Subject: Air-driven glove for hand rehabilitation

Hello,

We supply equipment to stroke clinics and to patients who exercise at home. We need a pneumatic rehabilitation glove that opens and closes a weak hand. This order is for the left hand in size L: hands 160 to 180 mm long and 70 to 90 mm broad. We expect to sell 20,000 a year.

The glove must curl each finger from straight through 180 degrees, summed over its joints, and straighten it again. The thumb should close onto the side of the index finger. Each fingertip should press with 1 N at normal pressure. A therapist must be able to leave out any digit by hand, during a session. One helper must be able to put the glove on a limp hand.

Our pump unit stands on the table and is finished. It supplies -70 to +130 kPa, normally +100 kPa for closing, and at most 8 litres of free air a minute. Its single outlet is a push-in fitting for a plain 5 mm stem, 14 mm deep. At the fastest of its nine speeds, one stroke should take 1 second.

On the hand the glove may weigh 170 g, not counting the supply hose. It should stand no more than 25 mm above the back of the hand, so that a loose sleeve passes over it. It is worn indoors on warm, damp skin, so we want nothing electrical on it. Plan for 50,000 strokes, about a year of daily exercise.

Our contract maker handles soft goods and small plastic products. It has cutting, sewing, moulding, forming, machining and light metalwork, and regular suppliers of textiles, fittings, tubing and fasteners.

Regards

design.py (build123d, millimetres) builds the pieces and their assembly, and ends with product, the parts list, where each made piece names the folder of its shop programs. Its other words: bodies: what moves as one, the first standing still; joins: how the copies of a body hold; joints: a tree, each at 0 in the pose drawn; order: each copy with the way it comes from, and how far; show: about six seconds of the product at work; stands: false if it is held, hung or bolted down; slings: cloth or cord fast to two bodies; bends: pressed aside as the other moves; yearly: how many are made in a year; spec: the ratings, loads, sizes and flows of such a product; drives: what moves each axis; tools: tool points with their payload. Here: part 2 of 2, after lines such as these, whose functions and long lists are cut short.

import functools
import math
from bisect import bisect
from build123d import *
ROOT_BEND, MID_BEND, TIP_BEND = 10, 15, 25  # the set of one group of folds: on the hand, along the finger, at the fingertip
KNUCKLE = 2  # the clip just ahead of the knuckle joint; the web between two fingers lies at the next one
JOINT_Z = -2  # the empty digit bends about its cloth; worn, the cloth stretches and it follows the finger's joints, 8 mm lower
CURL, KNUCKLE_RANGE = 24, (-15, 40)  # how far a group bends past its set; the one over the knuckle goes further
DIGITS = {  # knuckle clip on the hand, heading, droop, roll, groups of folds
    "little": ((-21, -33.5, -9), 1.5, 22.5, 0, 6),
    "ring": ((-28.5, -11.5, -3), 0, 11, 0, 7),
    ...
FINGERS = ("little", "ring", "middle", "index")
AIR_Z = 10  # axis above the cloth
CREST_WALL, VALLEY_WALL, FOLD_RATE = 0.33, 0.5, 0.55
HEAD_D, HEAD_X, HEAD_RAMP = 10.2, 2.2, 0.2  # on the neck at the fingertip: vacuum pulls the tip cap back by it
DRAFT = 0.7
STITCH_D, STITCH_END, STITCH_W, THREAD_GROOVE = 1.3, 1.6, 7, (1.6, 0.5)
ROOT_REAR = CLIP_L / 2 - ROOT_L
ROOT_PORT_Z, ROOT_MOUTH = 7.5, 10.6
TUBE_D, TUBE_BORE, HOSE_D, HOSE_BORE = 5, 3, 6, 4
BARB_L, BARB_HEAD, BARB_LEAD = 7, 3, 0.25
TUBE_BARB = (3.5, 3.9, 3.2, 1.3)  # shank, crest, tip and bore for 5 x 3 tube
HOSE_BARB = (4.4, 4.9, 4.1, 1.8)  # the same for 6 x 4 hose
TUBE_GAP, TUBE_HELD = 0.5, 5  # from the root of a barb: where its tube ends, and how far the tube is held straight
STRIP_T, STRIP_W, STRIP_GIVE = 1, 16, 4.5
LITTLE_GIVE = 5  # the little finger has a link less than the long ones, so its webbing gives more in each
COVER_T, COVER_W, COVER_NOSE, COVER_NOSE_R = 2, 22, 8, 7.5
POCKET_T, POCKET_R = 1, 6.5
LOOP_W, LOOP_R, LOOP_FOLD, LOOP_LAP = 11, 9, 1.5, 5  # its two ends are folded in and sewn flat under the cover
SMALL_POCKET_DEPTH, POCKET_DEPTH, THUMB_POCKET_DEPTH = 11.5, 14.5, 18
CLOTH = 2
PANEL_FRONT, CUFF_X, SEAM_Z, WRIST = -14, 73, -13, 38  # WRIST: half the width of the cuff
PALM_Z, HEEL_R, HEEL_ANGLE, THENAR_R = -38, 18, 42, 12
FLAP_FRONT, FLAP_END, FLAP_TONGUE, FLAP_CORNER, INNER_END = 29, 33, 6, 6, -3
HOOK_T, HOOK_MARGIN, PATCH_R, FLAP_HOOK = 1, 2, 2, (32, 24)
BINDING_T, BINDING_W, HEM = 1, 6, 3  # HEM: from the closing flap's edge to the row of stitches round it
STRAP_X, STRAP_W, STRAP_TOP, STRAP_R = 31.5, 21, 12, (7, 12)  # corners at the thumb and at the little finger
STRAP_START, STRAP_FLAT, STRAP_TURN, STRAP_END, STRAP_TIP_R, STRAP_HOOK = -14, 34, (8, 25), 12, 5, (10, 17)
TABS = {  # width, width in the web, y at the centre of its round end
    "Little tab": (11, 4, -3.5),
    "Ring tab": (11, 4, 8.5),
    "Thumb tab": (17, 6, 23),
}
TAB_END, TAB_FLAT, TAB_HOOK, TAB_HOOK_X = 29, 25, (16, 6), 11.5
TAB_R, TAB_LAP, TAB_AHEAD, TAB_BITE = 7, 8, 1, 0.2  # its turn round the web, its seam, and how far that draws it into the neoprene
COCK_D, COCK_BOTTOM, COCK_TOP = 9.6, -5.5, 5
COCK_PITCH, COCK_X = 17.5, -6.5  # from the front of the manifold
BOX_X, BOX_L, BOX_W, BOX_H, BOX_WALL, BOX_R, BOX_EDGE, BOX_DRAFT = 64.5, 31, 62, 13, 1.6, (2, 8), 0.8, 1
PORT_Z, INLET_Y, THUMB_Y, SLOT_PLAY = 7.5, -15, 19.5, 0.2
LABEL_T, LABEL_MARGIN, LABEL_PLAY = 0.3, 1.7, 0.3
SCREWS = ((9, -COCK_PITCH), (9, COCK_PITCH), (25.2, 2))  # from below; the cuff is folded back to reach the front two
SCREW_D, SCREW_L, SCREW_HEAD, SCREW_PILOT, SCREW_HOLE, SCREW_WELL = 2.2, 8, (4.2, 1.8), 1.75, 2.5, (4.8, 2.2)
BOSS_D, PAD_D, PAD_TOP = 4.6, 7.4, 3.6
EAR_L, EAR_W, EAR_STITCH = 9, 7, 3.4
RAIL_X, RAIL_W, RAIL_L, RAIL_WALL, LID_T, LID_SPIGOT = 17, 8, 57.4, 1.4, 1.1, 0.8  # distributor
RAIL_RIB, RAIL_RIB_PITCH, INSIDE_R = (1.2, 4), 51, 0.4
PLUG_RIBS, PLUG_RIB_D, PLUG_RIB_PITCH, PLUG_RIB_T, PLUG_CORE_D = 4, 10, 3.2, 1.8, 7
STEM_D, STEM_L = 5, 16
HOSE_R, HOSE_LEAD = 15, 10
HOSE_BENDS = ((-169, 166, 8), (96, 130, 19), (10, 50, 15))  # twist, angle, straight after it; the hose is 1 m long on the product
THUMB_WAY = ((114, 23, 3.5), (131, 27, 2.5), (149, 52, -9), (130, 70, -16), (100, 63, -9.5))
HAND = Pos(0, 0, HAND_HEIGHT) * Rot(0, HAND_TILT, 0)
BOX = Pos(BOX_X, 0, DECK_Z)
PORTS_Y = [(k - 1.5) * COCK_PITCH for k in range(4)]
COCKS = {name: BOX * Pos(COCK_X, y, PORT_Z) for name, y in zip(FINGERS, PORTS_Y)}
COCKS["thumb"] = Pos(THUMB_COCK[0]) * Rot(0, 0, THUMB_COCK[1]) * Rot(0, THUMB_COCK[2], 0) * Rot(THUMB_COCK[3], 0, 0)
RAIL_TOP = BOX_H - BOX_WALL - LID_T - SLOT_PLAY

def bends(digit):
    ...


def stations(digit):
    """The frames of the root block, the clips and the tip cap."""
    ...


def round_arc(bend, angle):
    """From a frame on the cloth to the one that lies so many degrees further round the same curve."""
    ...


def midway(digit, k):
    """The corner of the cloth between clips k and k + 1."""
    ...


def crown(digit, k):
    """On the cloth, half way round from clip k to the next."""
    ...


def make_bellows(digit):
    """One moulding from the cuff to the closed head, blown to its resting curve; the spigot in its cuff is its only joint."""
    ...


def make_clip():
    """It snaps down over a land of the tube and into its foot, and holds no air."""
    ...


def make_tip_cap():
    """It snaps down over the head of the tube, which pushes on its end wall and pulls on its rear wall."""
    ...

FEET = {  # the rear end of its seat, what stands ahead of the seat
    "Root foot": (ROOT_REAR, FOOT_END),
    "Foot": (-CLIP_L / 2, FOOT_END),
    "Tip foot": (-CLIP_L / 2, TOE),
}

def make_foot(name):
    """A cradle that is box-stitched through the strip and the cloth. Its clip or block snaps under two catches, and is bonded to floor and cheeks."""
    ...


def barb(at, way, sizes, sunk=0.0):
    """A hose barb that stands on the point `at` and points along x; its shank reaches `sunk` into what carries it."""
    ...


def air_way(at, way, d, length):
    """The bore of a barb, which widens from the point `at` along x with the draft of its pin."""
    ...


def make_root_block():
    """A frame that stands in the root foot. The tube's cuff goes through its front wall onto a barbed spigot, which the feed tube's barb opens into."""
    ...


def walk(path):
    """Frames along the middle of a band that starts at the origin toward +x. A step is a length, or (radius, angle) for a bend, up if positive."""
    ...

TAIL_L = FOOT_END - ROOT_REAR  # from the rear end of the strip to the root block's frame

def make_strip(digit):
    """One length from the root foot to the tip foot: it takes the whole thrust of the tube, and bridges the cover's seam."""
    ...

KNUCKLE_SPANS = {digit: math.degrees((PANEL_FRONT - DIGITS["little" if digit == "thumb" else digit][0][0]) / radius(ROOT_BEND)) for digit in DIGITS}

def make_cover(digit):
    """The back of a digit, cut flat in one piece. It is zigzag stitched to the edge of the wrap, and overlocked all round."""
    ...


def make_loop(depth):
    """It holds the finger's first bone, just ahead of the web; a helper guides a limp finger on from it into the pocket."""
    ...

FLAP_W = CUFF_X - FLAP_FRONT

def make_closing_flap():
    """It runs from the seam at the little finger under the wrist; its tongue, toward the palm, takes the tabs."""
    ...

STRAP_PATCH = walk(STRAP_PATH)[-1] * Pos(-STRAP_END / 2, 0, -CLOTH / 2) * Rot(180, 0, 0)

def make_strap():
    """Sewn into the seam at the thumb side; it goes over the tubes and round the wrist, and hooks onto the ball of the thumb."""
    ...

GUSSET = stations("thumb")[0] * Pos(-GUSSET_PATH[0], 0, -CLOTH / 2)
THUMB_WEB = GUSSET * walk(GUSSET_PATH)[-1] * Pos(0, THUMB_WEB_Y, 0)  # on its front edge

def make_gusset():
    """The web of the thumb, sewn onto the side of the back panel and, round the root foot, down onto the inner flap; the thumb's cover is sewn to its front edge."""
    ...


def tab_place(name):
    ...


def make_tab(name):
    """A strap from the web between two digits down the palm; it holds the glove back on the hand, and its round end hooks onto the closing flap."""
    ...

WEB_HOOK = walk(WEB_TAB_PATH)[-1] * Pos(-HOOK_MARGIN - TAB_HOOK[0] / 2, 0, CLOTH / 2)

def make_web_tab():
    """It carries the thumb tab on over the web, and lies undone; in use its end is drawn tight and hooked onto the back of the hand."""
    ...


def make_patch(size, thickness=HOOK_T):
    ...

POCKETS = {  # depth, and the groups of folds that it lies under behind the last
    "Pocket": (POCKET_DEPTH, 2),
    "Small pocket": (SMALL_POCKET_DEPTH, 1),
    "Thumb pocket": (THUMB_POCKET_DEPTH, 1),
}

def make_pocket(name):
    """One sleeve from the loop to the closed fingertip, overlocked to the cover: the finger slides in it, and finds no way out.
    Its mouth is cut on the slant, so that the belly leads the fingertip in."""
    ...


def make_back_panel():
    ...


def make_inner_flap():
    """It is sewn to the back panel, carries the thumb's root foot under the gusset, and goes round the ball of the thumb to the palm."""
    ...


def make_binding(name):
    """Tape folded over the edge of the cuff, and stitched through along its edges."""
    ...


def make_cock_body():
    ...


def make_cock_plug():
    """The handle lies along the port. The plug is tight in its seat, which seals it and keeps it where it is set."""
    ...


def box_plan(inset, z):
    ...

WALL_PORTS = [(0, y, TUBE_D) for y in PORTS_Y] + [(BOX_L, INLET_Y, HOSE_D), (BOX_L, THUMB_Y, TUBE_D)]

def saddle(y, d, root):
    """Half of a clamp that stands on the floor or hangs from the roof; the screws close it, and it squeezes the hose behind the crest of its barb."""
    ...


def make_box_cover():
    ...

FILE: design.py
def make_box_base():
    with BuildPart() as base:
        with BuildSketch():
            add(box_plan(0, 0))
            with Locations((1 - EAR_L / 2, 0)), GridLocations(0, COCK_PITCH, 1, 3):  # ears between the cocks, sewn to the wrap
                RectangleRounded(EAR_L + 2, EAR_W, 1.5)
        extrude(amount=BOX_WALL)
        for x, y, d in WALL_PORTS:  # tongues close the slots of the cover and seat the tubes
            r = d / 2 + SLOT_PLAY
            with BuildSketch(Plane.XY.offset(BOX_WALL)), Locations((abs(x - BOX_WALL / 2 - 0.2), y)):
                Rectangle(BOX_WALL - 0.2, 2 * r - 0.1)
            extrude(amount=PORT_Z - BOX_WALL - 1.6, taper=DRAFT)
            with Locations((x, y, PORT_Z)):
                Cylinder(d / 2, 3 * BOX_WALL, rotation=(0, 90, 0), mode=Mode.SUBTRACT)
        with BuildSketch(Plane.XY.offset(BOX_WALL)):
            with Locations(*SCREWS):
                Circle(PAD_D / 2)
            with Locations((RAIL_X, 0)), GridLocations(RAIL_W + RAIL_RIB[0] + 2 * SLOT_PLAY, RAIL_RIB_PITCH, 2, 2):  # the distributor stands between these ribs
                Rectangle(*RAIL_RIB)
        extrude(amount=PAD_TOP - BOX_WALL, taper=1)
        add([saddle(y, d, BOX_WALL) for x, y, d in WALL_PORTS if x])
        with BuildSketch(), Locations(*SCREWS):
            Circle(SCREW_WELL[0] / 2)
        extrude(amount=SCREW_WELL[1], taper=1, mode=Mode.SUBTRACT)
        with Locations((0, 0, PAD_TOP)):
            with Locations(*SCREWS):
                Hole(SCREW_HOLE / 2)
            with Locations((-EAR_L / 2, 0)), GridLocations(EAR_STITCH, COCK_PITCH, 2, 3):
                Hole(STITCH_D / 2)
    return base.part


def make_label():
    with BuildPart() as label:
        extrude(box_plan(LABEL_MARGIN, 0), amount=LABEL_T)
    return label.part


RAIL_PORTS = [(-1, y, TUBE_BARB) for y in PORTS_Y] + [(1, INLET_Y, HOSE_BARB), (1, THUMB_Y, TUBE_BARB)]


def rail_plan(inset, z):
    with BuildSketch(Plane.XY.offset(z)) as plan, Locations((RAIL_X, 0)):
        RectangleRounded(RAIL_W - 2 * inset, RAIL_L - 2 * inset, max(1 - inset, 0.4))
    return plan.sketch


def make_distributor():
    """A trough with one inlet and five outlets; its lid is solvent-cemented on."""
    with BuildPart() as rail:
        for z in (BOX_WALL, RAIL_TOP):
            extrude(rail_plan(0, PORT_Z), amount=z - PORT_Z, taper=DRAFT)
        add([barb((RAIL_X + way * RAIL_W / 2, y, PORT_Z), way, sizes, 0.5) for way, y, sizes in RAIL_PORTS])
        extrude(rail_plan(RAIL_WALL, RAIL_TOP), amount=BOX_WALL + RAIL_WALL - RAIL_TOP, taper=DRAFT, mode=Mode.SUBTRACT)
        add([air_way((RAIL_X + way, y, PORT_Z), way, sizes[3], RAIL_W / 2 + BARB_L) for way, y, sizes in RAIL_PORTS], mode=Mode.SUBTRACT)
    return rail.part


def make_distributor_lid():
    with BuildPart() as lid:
        extrude(rail_plan(0, RAIL_TOP), amount=LID_T)
        extrude(rail_plan(RAIL_WALL + 0.1, RAIL_TOP), amount=-LID_SPIGOT, taper=5)
    return lid.part


# ---------------------------------------------------------------- hose and plug

PLUG_GRIP = (PLUG_RIBS - 1) * PLUG_RIB_PITCH + PLUG_RIB_T
PLUG_L = PLUG_GRIP + STEM_L
PLUG_WAIST = (PLUG_L - BARB_L) / 2  # the bore is narrowest here


def make_hose_plug():
    with BuildPart() as plug:
        with BuildSketch() as half:
            Polygon((0, 0), (PLUG_L, 0), (PLUG_L, STEM_D / 2 - 0.5), (PLUG_L - 0.8, STEM_D / 2), (PLUG_GRIP, STEM_D / 2), (PLUG_GRIP, PLUG_CORE_D / 2), (0, PLUG_CORE_D / 2), align=None)
            with Locations((PLUG_GRIP / 2, 0)), GridLocations(PLUG_RIB_PITCH, 0, PLUG_RIBS, 1):
                Rectangle(PLUG_RIB_T, PLUG_RIB_D / 2, align=(Align.CENTER, Align.MIN))
            fillet(half.vertices().group_by(Axis.Y)[-1], 0.6)
        revolve(axis=Axis.X)
        add(barb((0, 0, 0), -1, HOSE_BARB))
        add([air_way((PLUG_WAIST, 0, 0), way, HOSE_BARB[3], PLUG_L) for way in (1, -1)], mode=Mode.SUBTRACT)
    return plug.part


def make_screw():
    with BuildPart() as screw:
        with BuildSketch(Plane.XZ) as half:
            Polygon((0, -SCREW_L), (0.2, -SCREW_L), (SCREW_D / 2, 1.8 - SCREW_L), (SCREW_D / 2, 0), (SCREW_HEAD[0] / 2, 0), (SCREW_HEAD[0] / 2, SCREW_HEAD[1]), (0, SCREW_HEAD[1]), align=None)
            fillet(half.vertices().group_by(Axis.Y)[-1].sort_by(Axis.X)[-1], 0.8)
        revolve(axis=Axis.Z)
        with BuildSketch(Plane.XY.offset(SCREW_HEAD[1])):
            Rectangle(2.2, 0.5)
            Rectangle(0.5, 2.2)
        extrude(amount=-1, mode=Mode.SUBTRACT)
    return screw.part


def swept_tube(line, start, d, bore):
    with BuildPart() as tube:
        with BuildSketch(Plane(start * Pos(TUBE_GAP, 0, 0) * Rot(0, 90, 0))):  # its ends swell over the barbs
            Circle(d / 2)
            Circle(bore / 2, mode=Mode.SUBTRACT)
        sweep(path=line.wire())
    return tube.part


def along(frame, x):
    return (frame * Pos(x, 0, 0)).position


def make_tube(start, end, way=(), held=TUBE_HELD):
    """A tube between two barbs; each end is a frame at the barb's root, x along the barb."""
    with BuildLine() as line:
        Line(along(start, TUBE_GAP), along(start, held))
        Spline(along(start, held), *way, along(end, TUBE_HELD), tangents=(Plane(start).x_dir, -Plane(end).x_dir))
        Line(along(end, TUBE_HELD), along(end, TUBE_GAP))
    return swept_tube(line, start, TUBE_D, TUBE_BORE)


BACK = Rot(0, 0, 180)
IN_BOX = BOX_L - RAIL_X - RAIL_W / 2  # from a rear barb's root to the outside of the wall
LINK_FROM = COCK_X + COCK_D / 2 + TUBE_GAP
LINK_L = RAIL_X - RAIL_W / 2 - TUBE_GAP - LINK_FROM


def make_link_tube():
    with BuildPart() as tube:
        with BuildSketch(Plane.YZ):
            Circle(TUBE_D / 2)
            Circle(TUBE_BORE / 2, mode=Mode.SUBTRACT)
        extrude(amount=LINK_L)
    return tube.part


def make_feed_tube(digit):
    return make_tube(stations(digit)[0] * Pos(ROOT_REAR, 0, ROOT_PORT_Z) * BACK, COCKS[digit] * BACK * Pos(COCK_D / 2, 0, 0))


def make_thumb_loop():
    return make_tube(BOX * Pos(RAIL_X + RAIL_W / 2, THUMB_Y, PORT_Z), COCKS["thumb"] * Pos(COCK_D / 2, 0, 0), THUMB_WAY, held=IN_BOX)


INLET = BOX * Pos(RAIL_X + RAIL_W / 2, INLET_Y, PORT_Z)
HOSE_FRAMES = [INLET * Pos(IN_BOX + HOSE_LEAD, 0, 0)]  # the first straight's end, then the middle and end of each bend and the end of its straight
for twist, angle, straight in HOSE_BENDS:
    HOSE_FRAMES += [HOSE_FRAMES[-1] * Rot(twist, 0, 0) * leg for leg in walk([(HOSE_R, angle / 2), (HOSE_R, angle / 2), straight])[1:]]
PLUG = HOSE_FRAMES[-1] * Pos(TUBE_GAP, 0, 0)


def make_hose():
    points = [frame.position for frame in HOSE_FRAMES]
    with BuildLine() as line:
        Line(along(INLET, TUBE_GAP), points[0])
        for k in range(0, 3 * len(HOSE_BENDS), 3):
            ThreePointArc(*points[k:k + 3])
            Line(*points[k + 2:k + 4])
    return swept_tube(line, INLET, HOSE_D, HOSE_BORE)


# ---------------------------------------------------------------- assembly

def frame(origin, x, z):
    return Plane(origin, x_dir=x, z_dir=z).location


CLIPPED = [(digit, k) for digit in DIGITS for k in range(1, DIGITS[digit][4])]
LONG, TWINS = FINGERS[1:], ("ring", "index")
UP, DOWN, TO_THUMB = (0, 0, 1), (0, 0, -1), (0, 1, 0)


def strip_place(digit):
    return stations(digit)[0] * Pos(-TAIL_L, 0, STRIP_T / 2)


def cover_place(digit):
    return stations(digit)[KNUCKLE] * round_arc(ROOT_BEND, -KNUCKLE_SPANS[digit]) * Pos(0, 0, -COVER_T / 2)


def loop_place(digit):
    """Under the group of folds just ahead of the web, which at the thumb lies one clip further back."""
    return crown(digit, KNUCKLE + (digit in FINGERS)) * frame((0, LOOP_R - LOOP_FOLD - LOOP_LAP, -COVER_T - POCKET_T / 2), TO_THUMB, DOWN)


def pocket_place(digit):
    return stations(digit)[-1] * Pos(0, 0, -COVER_T) * Rot(0, 180, 0)


FLAP = frame((FLAP_FRONT + FLAP_W / 2, CLOTH / 2 - WRIST, SEAM_Z), DOWN, TO_THUMB)
INNER = frame((FLAP_FRONT + FLAP_W / 2, WRIST - CLOTH / 2, SEAM_Z), DOWN, TO_THUMB)
STRAP = frame((STRAP_X + STRAP_W / 2, WRIST + CLOTH / 2, STRAP_START), UP, TO_THUMB)
WEB_TAB = THUMB_WEB * Pos(-TAB_LAP, 0, CLOTH - TAB_BITE)
HOOKED = {name: tab_place(name) * Pos(TAB_HOOK_X, 0, CLOTH / 2) for name in TABS}
HOOKED["Web tab"] = WEB_TAB * WEB_HOOK

if __name__ == "__main__":
    clip, cap, root = make_clip(), make_tip_cap(), make_root_block()
    root_foot, foot, tip_foot = (make_foot(name) for name in FEET)
    bellows, strip, cover, loop, pocket = make_bellows("ring"), make_strip("ring"), make_cover("ring"), make_loop(POCKET_DEPTH), make_pocket("Pocket")
    cock_body, cock_plug, link_tube, screw, tab_hook = make_cock_body(), make_cock_plug(), make_link_tube(), make_screw(), make_patch(TAB_HOOK)
    assembly = Compound(children=[
        HAND * make_back_panel(),  # Back panel-1
        HAND * GUSSET * make_gusset(),  # Thumb gusset-1
        HAND * FLAP * make_closing_flap(),  # Closing flap-1
        HAND * make_inner_flap(),  # Inner flap-1
        HAND * Pos(FLAP_FRONT + (FLAP_W - BINDING_W) / 2, INNER_END + HOOK_MARGIN + FLAP_HOOK[1] / 2, PALM_Z + CLOTH) * make_patch(FLAP_HOOK, 2 * HOOK_T),  # Flap hook-1
        HAND * frame((CUFF_X, WRIST - CLOTH / 2, SEAM_Z), UP, TO_THUMB) * make_binding("Back binding"),  # Back binding-1
        HAND * FLAP * Pos(0, -FLAP_W / 2, 0) * Rot(180, 0, 0) * make_binding("Flap binding"),  # Flap binding-1
        HAND * INNER * Pos(0, -FLAP_W / 2, 0) * Rot(180, 0, 0) * make_binding("Inner binding"),  # Inner binding-1
        HAND * STRAP * make_strap(),  # Strap-1
        HAND * STRAP * STRAP_PATCH * make_patch(STRAP_HOOK),  # Strap hook-1
        HAND * tab_place("Little tab") * make_tab("Little tab"),  # Little tab-1
        HAND * tab_place("Ring tab") * make_tab("Ring tab"),  # Ring tab-1
        HAND * tab_place("Thumb tab") * make_tab("Thumb tab"),  # Thumb tab-1
        *[HAND * place * tab_hook for place in HOOKED.values()],  # Tab hook
        HAND * WEB_TAB * make_web_tab(),  # Web tab-1
        *[HAND * cover_place(digit) * cover for digit in TWINS],  # Finger cover
        HAND * cover_place("middle") * make_cover("middle"),  # Long cover-1
        HAND * cover_place("little") * make_cover("little"),  # Small cover-1
        HAND * cover_place("thumb") * make_cover("thumb"),  # Thumb cover-1
        *[HAND * loop_place(digit) * loop for digit in LONG],  # Loop
        HAND * loop_place("little") * make_loop(SMALL_POCKET_DEPTH),  # Small loop-1
        HAND * loop_place("thumb") * make_loop(THUMB_POCKET_DEPTH),  # Large loop-1
        *[HAND * pocket_place(digit) * pocket for digit in LONG],  # Pocket
        HAND * pocket_place("little") * make_pocket("Small pocket"),  # Small pocket-1
        HAND * pocket_place("thumb") * make_pocket("Thumb pocket"),  # Thumb pocket-1
        *[HAND * strip_place(digit) * strip for digit in LONG],  # Strip
        HAND * strip_place("little") * make_strip("little"),  # Small strip-1
        HAND * strip_place("thumb") * make_strip("thumb"),  # Thumb strip-1
        *[HAND * stations(digit)[0] * root_foot for digit in DIGITS],  # Root foot
        *[HAND * stations(digit)[k] * foot for digit, k in CLIPPED],  # Foot
        *[HAND * stations(digit)[-1] * tip_foot for digit in DIGITS],  # Tip foot
        *[HAND * stations(digit)[0] * root for digit in DIGITS],  # Root block
        *[HAND * stations(digit)[k] * clip for digit, k in CLIPPED],  # Clip
        *[HAND * stations(digit)[-1] * cap for digit in DIGITS],  # Tip cap
        *[HAND * stations(digit)[0] * bellows for digit in LONG],  # Bellows
        HAND * stations("little")[0] * make_bellows("little"),  # Small bellows-1
        HAND * stations("thumb")[0] * make_bellows("thumb"),  # Thumb bellows-1
        *[HAND * place * cock_body for place in COCKS.values()],  # Cock body
        *[HAND * place * cock_plug for place in COCKS.values()],  # Cock plug
        HAND * BOX * make_box_base(),  # Manifold base-1
        HAND * BOX * make_box_cover(),  # Manifold cover-1
        HAND * BOX * make_distributor(),  # Distributor-1
        HAND * BOX * make_distributor_lid(),  # Distributor lid-1
        HAND * BOX * Pos(0, 0, BOX_H - LABEL_T) * make_label(),  # Label-1
        *[HAND * BOX * Pos(x, y, SCREW_WELL[1]) * Rot(180, 0, 0) * screw for x, y in SCREWS],  # Screw
        *[HAND * BOX * Pos(LINK_FROM, y, PORT_Z) * link_tube for y in PORTS_Y],  # Link tube
        HAND * make_feed_tube("little"),  # Little tube-1
        HAND * make_feed_tube("ring"),  # Ring tube-1
        HAND * make_feed_tube("middle"),  # Middle tube-1
        HAND * make_feed_tube("index"),  # Index tube-1
        HAND * make_feed_tube("thumb"),  # Thumb tube-1
        HAND * make_thumb_loop(),  # Thumb loop-1
        HAND * make_hose(),  # Supply hose-1
        HAND * PLUG * make_hose_plug(),  # Hose plug-1
    ])

# ---------------------------------------------------------------- product

BLACK, WHITE, SKY = "#141416 plastic", "#f4f4f2 plastic", "#0a86e8 plastic"
BLACK_CLOTH, NAVY_CLOTH, BLUE_CLOTH, SKY_CLOTH = "#0e0e10 fabric", "#1436b0 fabric", "#0a5cf0 fabric", "#0a5ccc fabric"
MADE = {
    ("fabric", BLACK_CLOTH): ("Back panel", "Thumb gusset", "Closing flap", "Inner flap", "Back binding", "Flap binding", "Inner binding", "Flap hook", "Strap hook", "Tab hook"),
    ("fabric", BLUE_CLOTH): ("Strap", *TABS, "Web tab"),
    ("fabric", NAVY_CLOTH): ("Finger cover", "Long cover", "Small cover", "Thumb cover", "Loop", "Small loop", "Large loop", *POCKETS),
    ("fabric", SKY_CLOTH): ("Strip", "Small strip", "Thumb strip"),
    ("TPU", SKY): ("Foot", "Tip foot"),
    ("TPU", BLACK): ("Root foot",),
    ("LDPE", BLACK): ("Bellows", "Small bellows", "Thumb bellows"),
    ("ABS", BLACK): ("Root block", "Clip", "Tip cap", "Manifold base", "Manifold cover", "Distributor", "Distributor lid"),
    ("acetal (POM)", BLACK): ("Hose plug",),
    ("PC", "#26262a plastic"): ("Label",),
}
pieces = {name: {"folder": name.lower().replace(" ", "_"), "material": material, "finish": finish} for (material, finish), names in MADE.items() for name in names}
for name in MADE["LDPE", BLACK]:
    pieces[name]["flexible"] = True
STOPCOCK = "two-way stopcock valve with barbs for 3 mm tube, 2 bar, leak tested, turning torque 0.06 to 0.12 N m"
pieces["Cock body"] = {"bought": STOPCOCK, "material": "acetal (POM)", "finish": BLACK}
pieces["Cock plug"] = {"bought": STOPCOCK, "material": "HDPE", "finish": WHITE}
for name in ("Link tube", *(f"{digit.title()} tube" for digit in DIGITS), "Thumb loop"):
    pieces[name] = {"bought": "silicone tube 5 x 3, cut to length", "material": "silicone", "finish": "black rubber", "tube": TUBE_D}
# Silicone of this size would fold flat under the vacuum
pieces["Supply hose"] = {"bought": "soft polyurethane hose 6 x 4, cut to length", "material": "TPU", "finish": "black rubber", "tube": HOSE_D}
pieces["Screw"] = {"bought": "TAPPING 2.2x8"}


def named(item, **kinds):
    """The copy of one of these pieces that stands at this digit or station."""
    return next(f"{kind.replace('_', ' ')}-{list(items).index(item) + 1}" for kind, items in kinds.items() if item in items)


def holder(digit, k):
    """The root block, clip or tip cap at station k."""
    return named((digit, k), Root_block=[(d, 0) for d in DIGITS], Clip=CLIPPED, Tip_cap=[(d, DIGITS[d][4]) for d in DIGITS])


def cradle(digit, k):
    """The foot at station k."""
    return named((digit, k), Root_foot=[(d, 0) for d in DIGITS], Foot=CLIPPED, Tip_foot=[(d, DIGITS[d][4]) for d in DIGITS])


def soft_pieces(digit):
    """A digit's bellows, strip, cover, loop and pocket."""
    little, thumb = ["little"], ["thumb"]
    return (named(digit, Bellows=LONG, Small_bellows=little, Thumb_bellows=thumb), named(digit, Strip=LONG, Small_strip=little, Thumb_strip=thumb),
            named(digit, Finger_cover=TWINS, Long_cover=["middle"], Small_cover=little, Thumb_cover=thumb),
            named(digit, Loop=LONG, Small_loop=little, Large_loop=thumb), named(digit, Pocket=LONG, Small_pocket=little, Thumb_pocket=thumb))


def way(place, direction):
    return [round(v, 4) for v in (HAND * place * Pos(direction)).position - (HAND * place).position]


def point(place, at=(0, 0, 0)):
    return [round(v, 3) for v in (HAND * place * Pos(at)).position]


def put(copy, place, direction, travel=15):
    return {"put": copy if isinstance(copy, list) else [copy], "from": way(place, direction), "travel": travel}


# Closing, the pocket may slip on the finger, so the rating takes only the lever down to the strip, and what the folds leave of the thrust.
# The strip gives as much as the back of a finger grows over a fist, and then comes taut; the pocket stretches with it, and keeps a stiff finger inside.
# Opening, the pocket's end bears on the fingertip, and the finger is the strut.
# The folds close up just past straight, and the palm ends the curl.
WORK_BAR, PEAK_BAR = 1.0, 1.3
PISTON = 136  # mm2 that the air works on, about midway between the valleys and the crests
RATED, PEAK = ({digit: round((PISTON * bar / 10 - FOLD_RATE * (LITTLE_GIVE if digit == "little" else STRIP_GIVE)) * (AIR_Z - STRIP_T / 2) / 1000, 3)
                for digit in DIGITS} for bar in (WORK_BAR, PEAK_BAR))
STROKE_S = 1  # at the fastest of the nine speeds
FRONT, REAR, LEVEL = (-1, 0, 0), (1, 0, 0), Location()

bodies, joints, drives, slings, bent, flows = {"hand": ["Back panel-1"]}, [], [], [], [], []
joins = [[copy, "Back panel-1", "sew"] for copy in ("Thumb gusset-1", "Closing flap-1", "Inner flap-1", "Back binding-1", "Strap-1", "Manifold base-1")]
joins += [[copy, "Thumb gusset-1", "sew"] for copy in ("Inner flap-1", "Thumb tab-1", "Web tab-1")]
for finger in ("little", "ring"):
    joins.append([f"{finger.title()} tab-1", soft_pieces(finger)[2], "sew"])
    slings.append([f"{finger.title()} tab-1", "hand", f"{finger} 1"])

joins += [["Flap binding-1", "Closing flap-1", "sew"], ["Inner binding-1", "Inner flap-1", "sew"], ["Flap hook-1", "Closing flap-1", "sew"], ["Strap hook-1", "Strap-1", "sew"],
          *([named(name, Tab_hook=HOOKED), f"{name}-1", "sew"] for name in HOOKED),
          ["Distributor lid-1", "Distributor-1", "glue"], ["Label-1", "Manifold cover-1", "glue"], ["Supply hose-1", "Distributor-1", "press"],
          ["Supply hose-1", "Hose plug-1", "press"], ["Thumb loop-1", "Distributor-1", "press"], ["Thumb loop-1", named("thumb", Cock_body=DIGITS), "press"]]
# These are hook and loop, not seams: the wearer peels them open to put the glove on
joins += [["Flap hook-1", "Inner flap-1", "sew"], ["Strap hook-1", "Inner flap-1", "sew"], *([named(name, Tab_hook=HOOKED), "Closing flap-1", "sew"] for name in TABS)]

sewing = [{"put": ["Back panel-1"]}, put("Thumb gusset-1", stations("thumb")[1], (0, -1, 1)), put("Back binding-1", LEVEL, REAR)]
closing = [put("Inner flap-1", LEVEL, DOWN), put("Inner binding-1", LEVEL, REAR),
           {"group": "flap", "steps": [{"put": ["Closing flap-1"]}, put("Flap binding-1", LEVEL, REAR), put("Flap hook-1", LEVEL, UP)]}, put("@flap", LEVEL, DOWN, 30)]
hooked = {name: {"group": name, "steps": [{"put": [f"{name}-1"]}, put(named(name, Tab_hook=HOOKED), place, UP, 3)]} for name, place in HOOKED.items()}
for name in TABS:
    closing += [hooked[name], put(f"@{name}", LEVEL, DOWN, 50)]
closing += [hooked["Web tab"], put("@Web tab", WEB_TAB, UP, 30)]
pocketing, fitting = [], []

for digit in DIGITS:
    count, frames = DIGITS[digit][4], stations(digit)
    bellows, strip, cover, loop, pocket = soft = soft_pieces(digit)
    wrap, knuckle = "Thumb gusset-1" if digit == "thumb" else "Back panel-1", f"{digit} 1"
    # A digit is one soft axis: its groups of folds share one pressure and bend together, with no pin. Here each is a hinge with a drive of its own,
    # but for the first, which lies on the bones of the hand; the pieces that run the whole length go with the knuckle
    bodies |= {f"{digit} {k}": [holder(digit, k + 1), cradle(digit, k + 1)] for k in range(1, count)}
    bodies[knuckle] += soft
    for k in reversed(range(1, count)):
        name, (low, high) = f"{digit} {k}", (-bends(digit)[k], CURL) if k > 1 else KNUCKLE_RANGE
        joints.append({"name": name, "type": "hinge", "on": f"{digit} {k - 1}" if k > 1 else "hand", "moves": name, "at": point(midway(digit, k), (0, 0, JOINT_Z)),
                       "axis": way(midway(digit, k), (0, 1, 0)), "range": [low, high], "flexes": bellows})
        drives.append({"joint": name, "by": [holder(digit, k + (k > 1)), bellows], "rated": RATED[digit], "peak": PEAK[digit], "speed": (high - low) / STROKE_S})
    slings += [[copy, "hand", knuckle] for copy in (strip, cover)]
    joins += [[cover, wrap, "sew"], [strip, wrap, "sew"], *([copy, cover, "sew"] for copy in (strip, loop, pocket)), [cradle(digit, 0), wrap, "sew"], [bellows, holder(digit, 0), "press"]]
    for k in range(count + 1):
        joins += [[holder(digit, k), cradle(digit, k), "snap"], [holder(digit, k), cradle(digit, k), "glue"]]
    # Every foot is sewn to the strip, and every clip snaps onto the tube
    joins += [[cradle(digit, k), strip, "sew"] for k in range(KNUCKLE + 1)] + [[holder(digit, k), bellows, "snap"] for k in range(1, KNUCKLE + 1)]
    bent += [[copy, rider(digit, KNUCKLE + 1)] for copy in (strip, cover, loop) for rider in (holder, cradle)]
    sewing += [put(cover, frames[KNUCKLE], (1, 0, 0)), put(strip, frames[KNUCKLE + 1], UP), *(put(cradle(digit, k), frames[k], UP) for k in range(count + 1))]
    pocketing += [put(loop, frames[KNUCKLE + 1], DOWN, 10), put(pocket, frames[-2], DOWN, 10)]

    # The tube is pushed onto its root block and leak tested; only then is it laid on the sewn glove and clipped down
    fitting += [{"group": f"{digit} actuator", "steps": [{"put": [bellows]}, put(holder(digit, 0), frames[0], (-1, 0, 0), 8)]},
                put(f"@{digit} actuator", frames[KNUCKLE], UP, 30), *(put(holder(digit, k), frames[k], UP) for k in range(1, count + 1))]

    cock, plug, tube, name = named(digit, Cock_body=DIGITS), named(digit, Cock_plug=DIGITS), f"{digit.title()} tube-1", f"{digit} cock"
    bodies[name] = [plug]
    joints.append({"name": name, "type": "hinge", "on": "hand", "moves": name, "at": point(COCKS[digit]), "axis": way(COCKS[digit], UP), "holds_by": [plug, cock]})
    joins += [[tube, cock, "press"], [tube, holder(digit, 0), "press"]]
    flows.append({"of": "air", "bar": PEAK_BAR, "in": point(PLUG, (PLUG_L - 1, 0, 0)), "out": point(frames[-1], (-HEAD_X, 0, AIR_Z)), "open": {name: 0}, "shut": {name: 90}, "bore": 1.2})

manifold = [{"put": ["Distributor-1"]}, put("Distributor lid-1", BOX, UP)]
for digit in FINGERS:
    link = named(digit, Link_tube=FINGERS)
    joins += [[link, "Distributor-1", "press"], [link, named(digit, Cock_body=DIGITS), "press"]]
    manifold.append(put(link, BOX, FRONT))
manifold += [put("Thumb loop-1", BOX, REAR, 10), put("Supply hose-1", BOX, REAR, 10), put("Manifold base-1", BOX, DOWN, 8), put("Manifold cover-1", BOX, UP, 20),
             put([f"Screw-{k + 1}" for k in range(len(SCREWS))], BOX, DOWN, 10), put("Label-1", BOX, UP, 1)]
order = [*sewing, *pocketing, *closing, *fitting, {"group": "manifold", "steps": manifold}, put("@manifold", BOX, UP, 40)]
order += [put([named(digit, Cock_body=DIGITS), named(digit, Cock_plug=DIGITS)], COCKS[digit], FRONT, 8) for digit in DIGITS]
order += [*(put(f"{digit.title()} tube-1", LEVEL, UP) for digit in DIGITS), put("Hose plug-1", PLUG, REAR),
          # The strap and its hook patch are sewn on with the other cloth; only the wrapping round and hooking come last
          {"put": ["Strap-1"], "in_place": "wound"}, put("Strap hook-1", LEVEL, REAR, 25)]


def curl(angle, digits=tuple(DIGITS)):
    return {f"{digit} 1": min(angle, THUMB_GRIP) if digit == "thumb" else angle for digit in digits}


THUMB_GRIP = 24  # it comes up against the side of the index
OPEN, FIST, PINCH = curl(KNUCKLE_RANGE[0]), curl(KNUCKLE_RANGE[1]), curl(KNUCKLE_RANGE[1], ("index", "thumb"))
SHUT_IN_A_ROW = 70  # neighbouring handles lie side by side like slats

product = {
    "name": "Pneumatic hand rehabilitation glove",
    "yearly": 20000,
    "stands": False,  # it is worn on the hand
    "pieces": pieces,
    "bodies": bodies,
    "joins": joins,
    "joints": joints,
    "slings": slings,
    "bends": bent,
    # No electrics are on the glove. The pump unit gives -0.7 to +1.3 bar through the supply hose to the distributor,
    # and from there through one cock to each digit.
    "drives": drives,
    "tools": [{"on": holder(digit, DIGITS[digit][4]), "at": point(stations(digit)[-1], (0, 0, -COVER_T)), "payload_kg": 0.1} for digit in DIGITS],
    "order": order,
    "show": [{"move": OPEN, "seconds": 1.2}, {"move": FIST, "seconds": 1.8}, {"move": OPEN, "seconds": 1.4},
             {"move": {f"{digit} cock": SHUT_IN_A_ROW for digit in ("little", "ring", "middle")}, "seconds": 0.6}, {"move": PINCH, "seconds": 1.2}],
    "spec": {"grams": 170, "flows": flows},
}
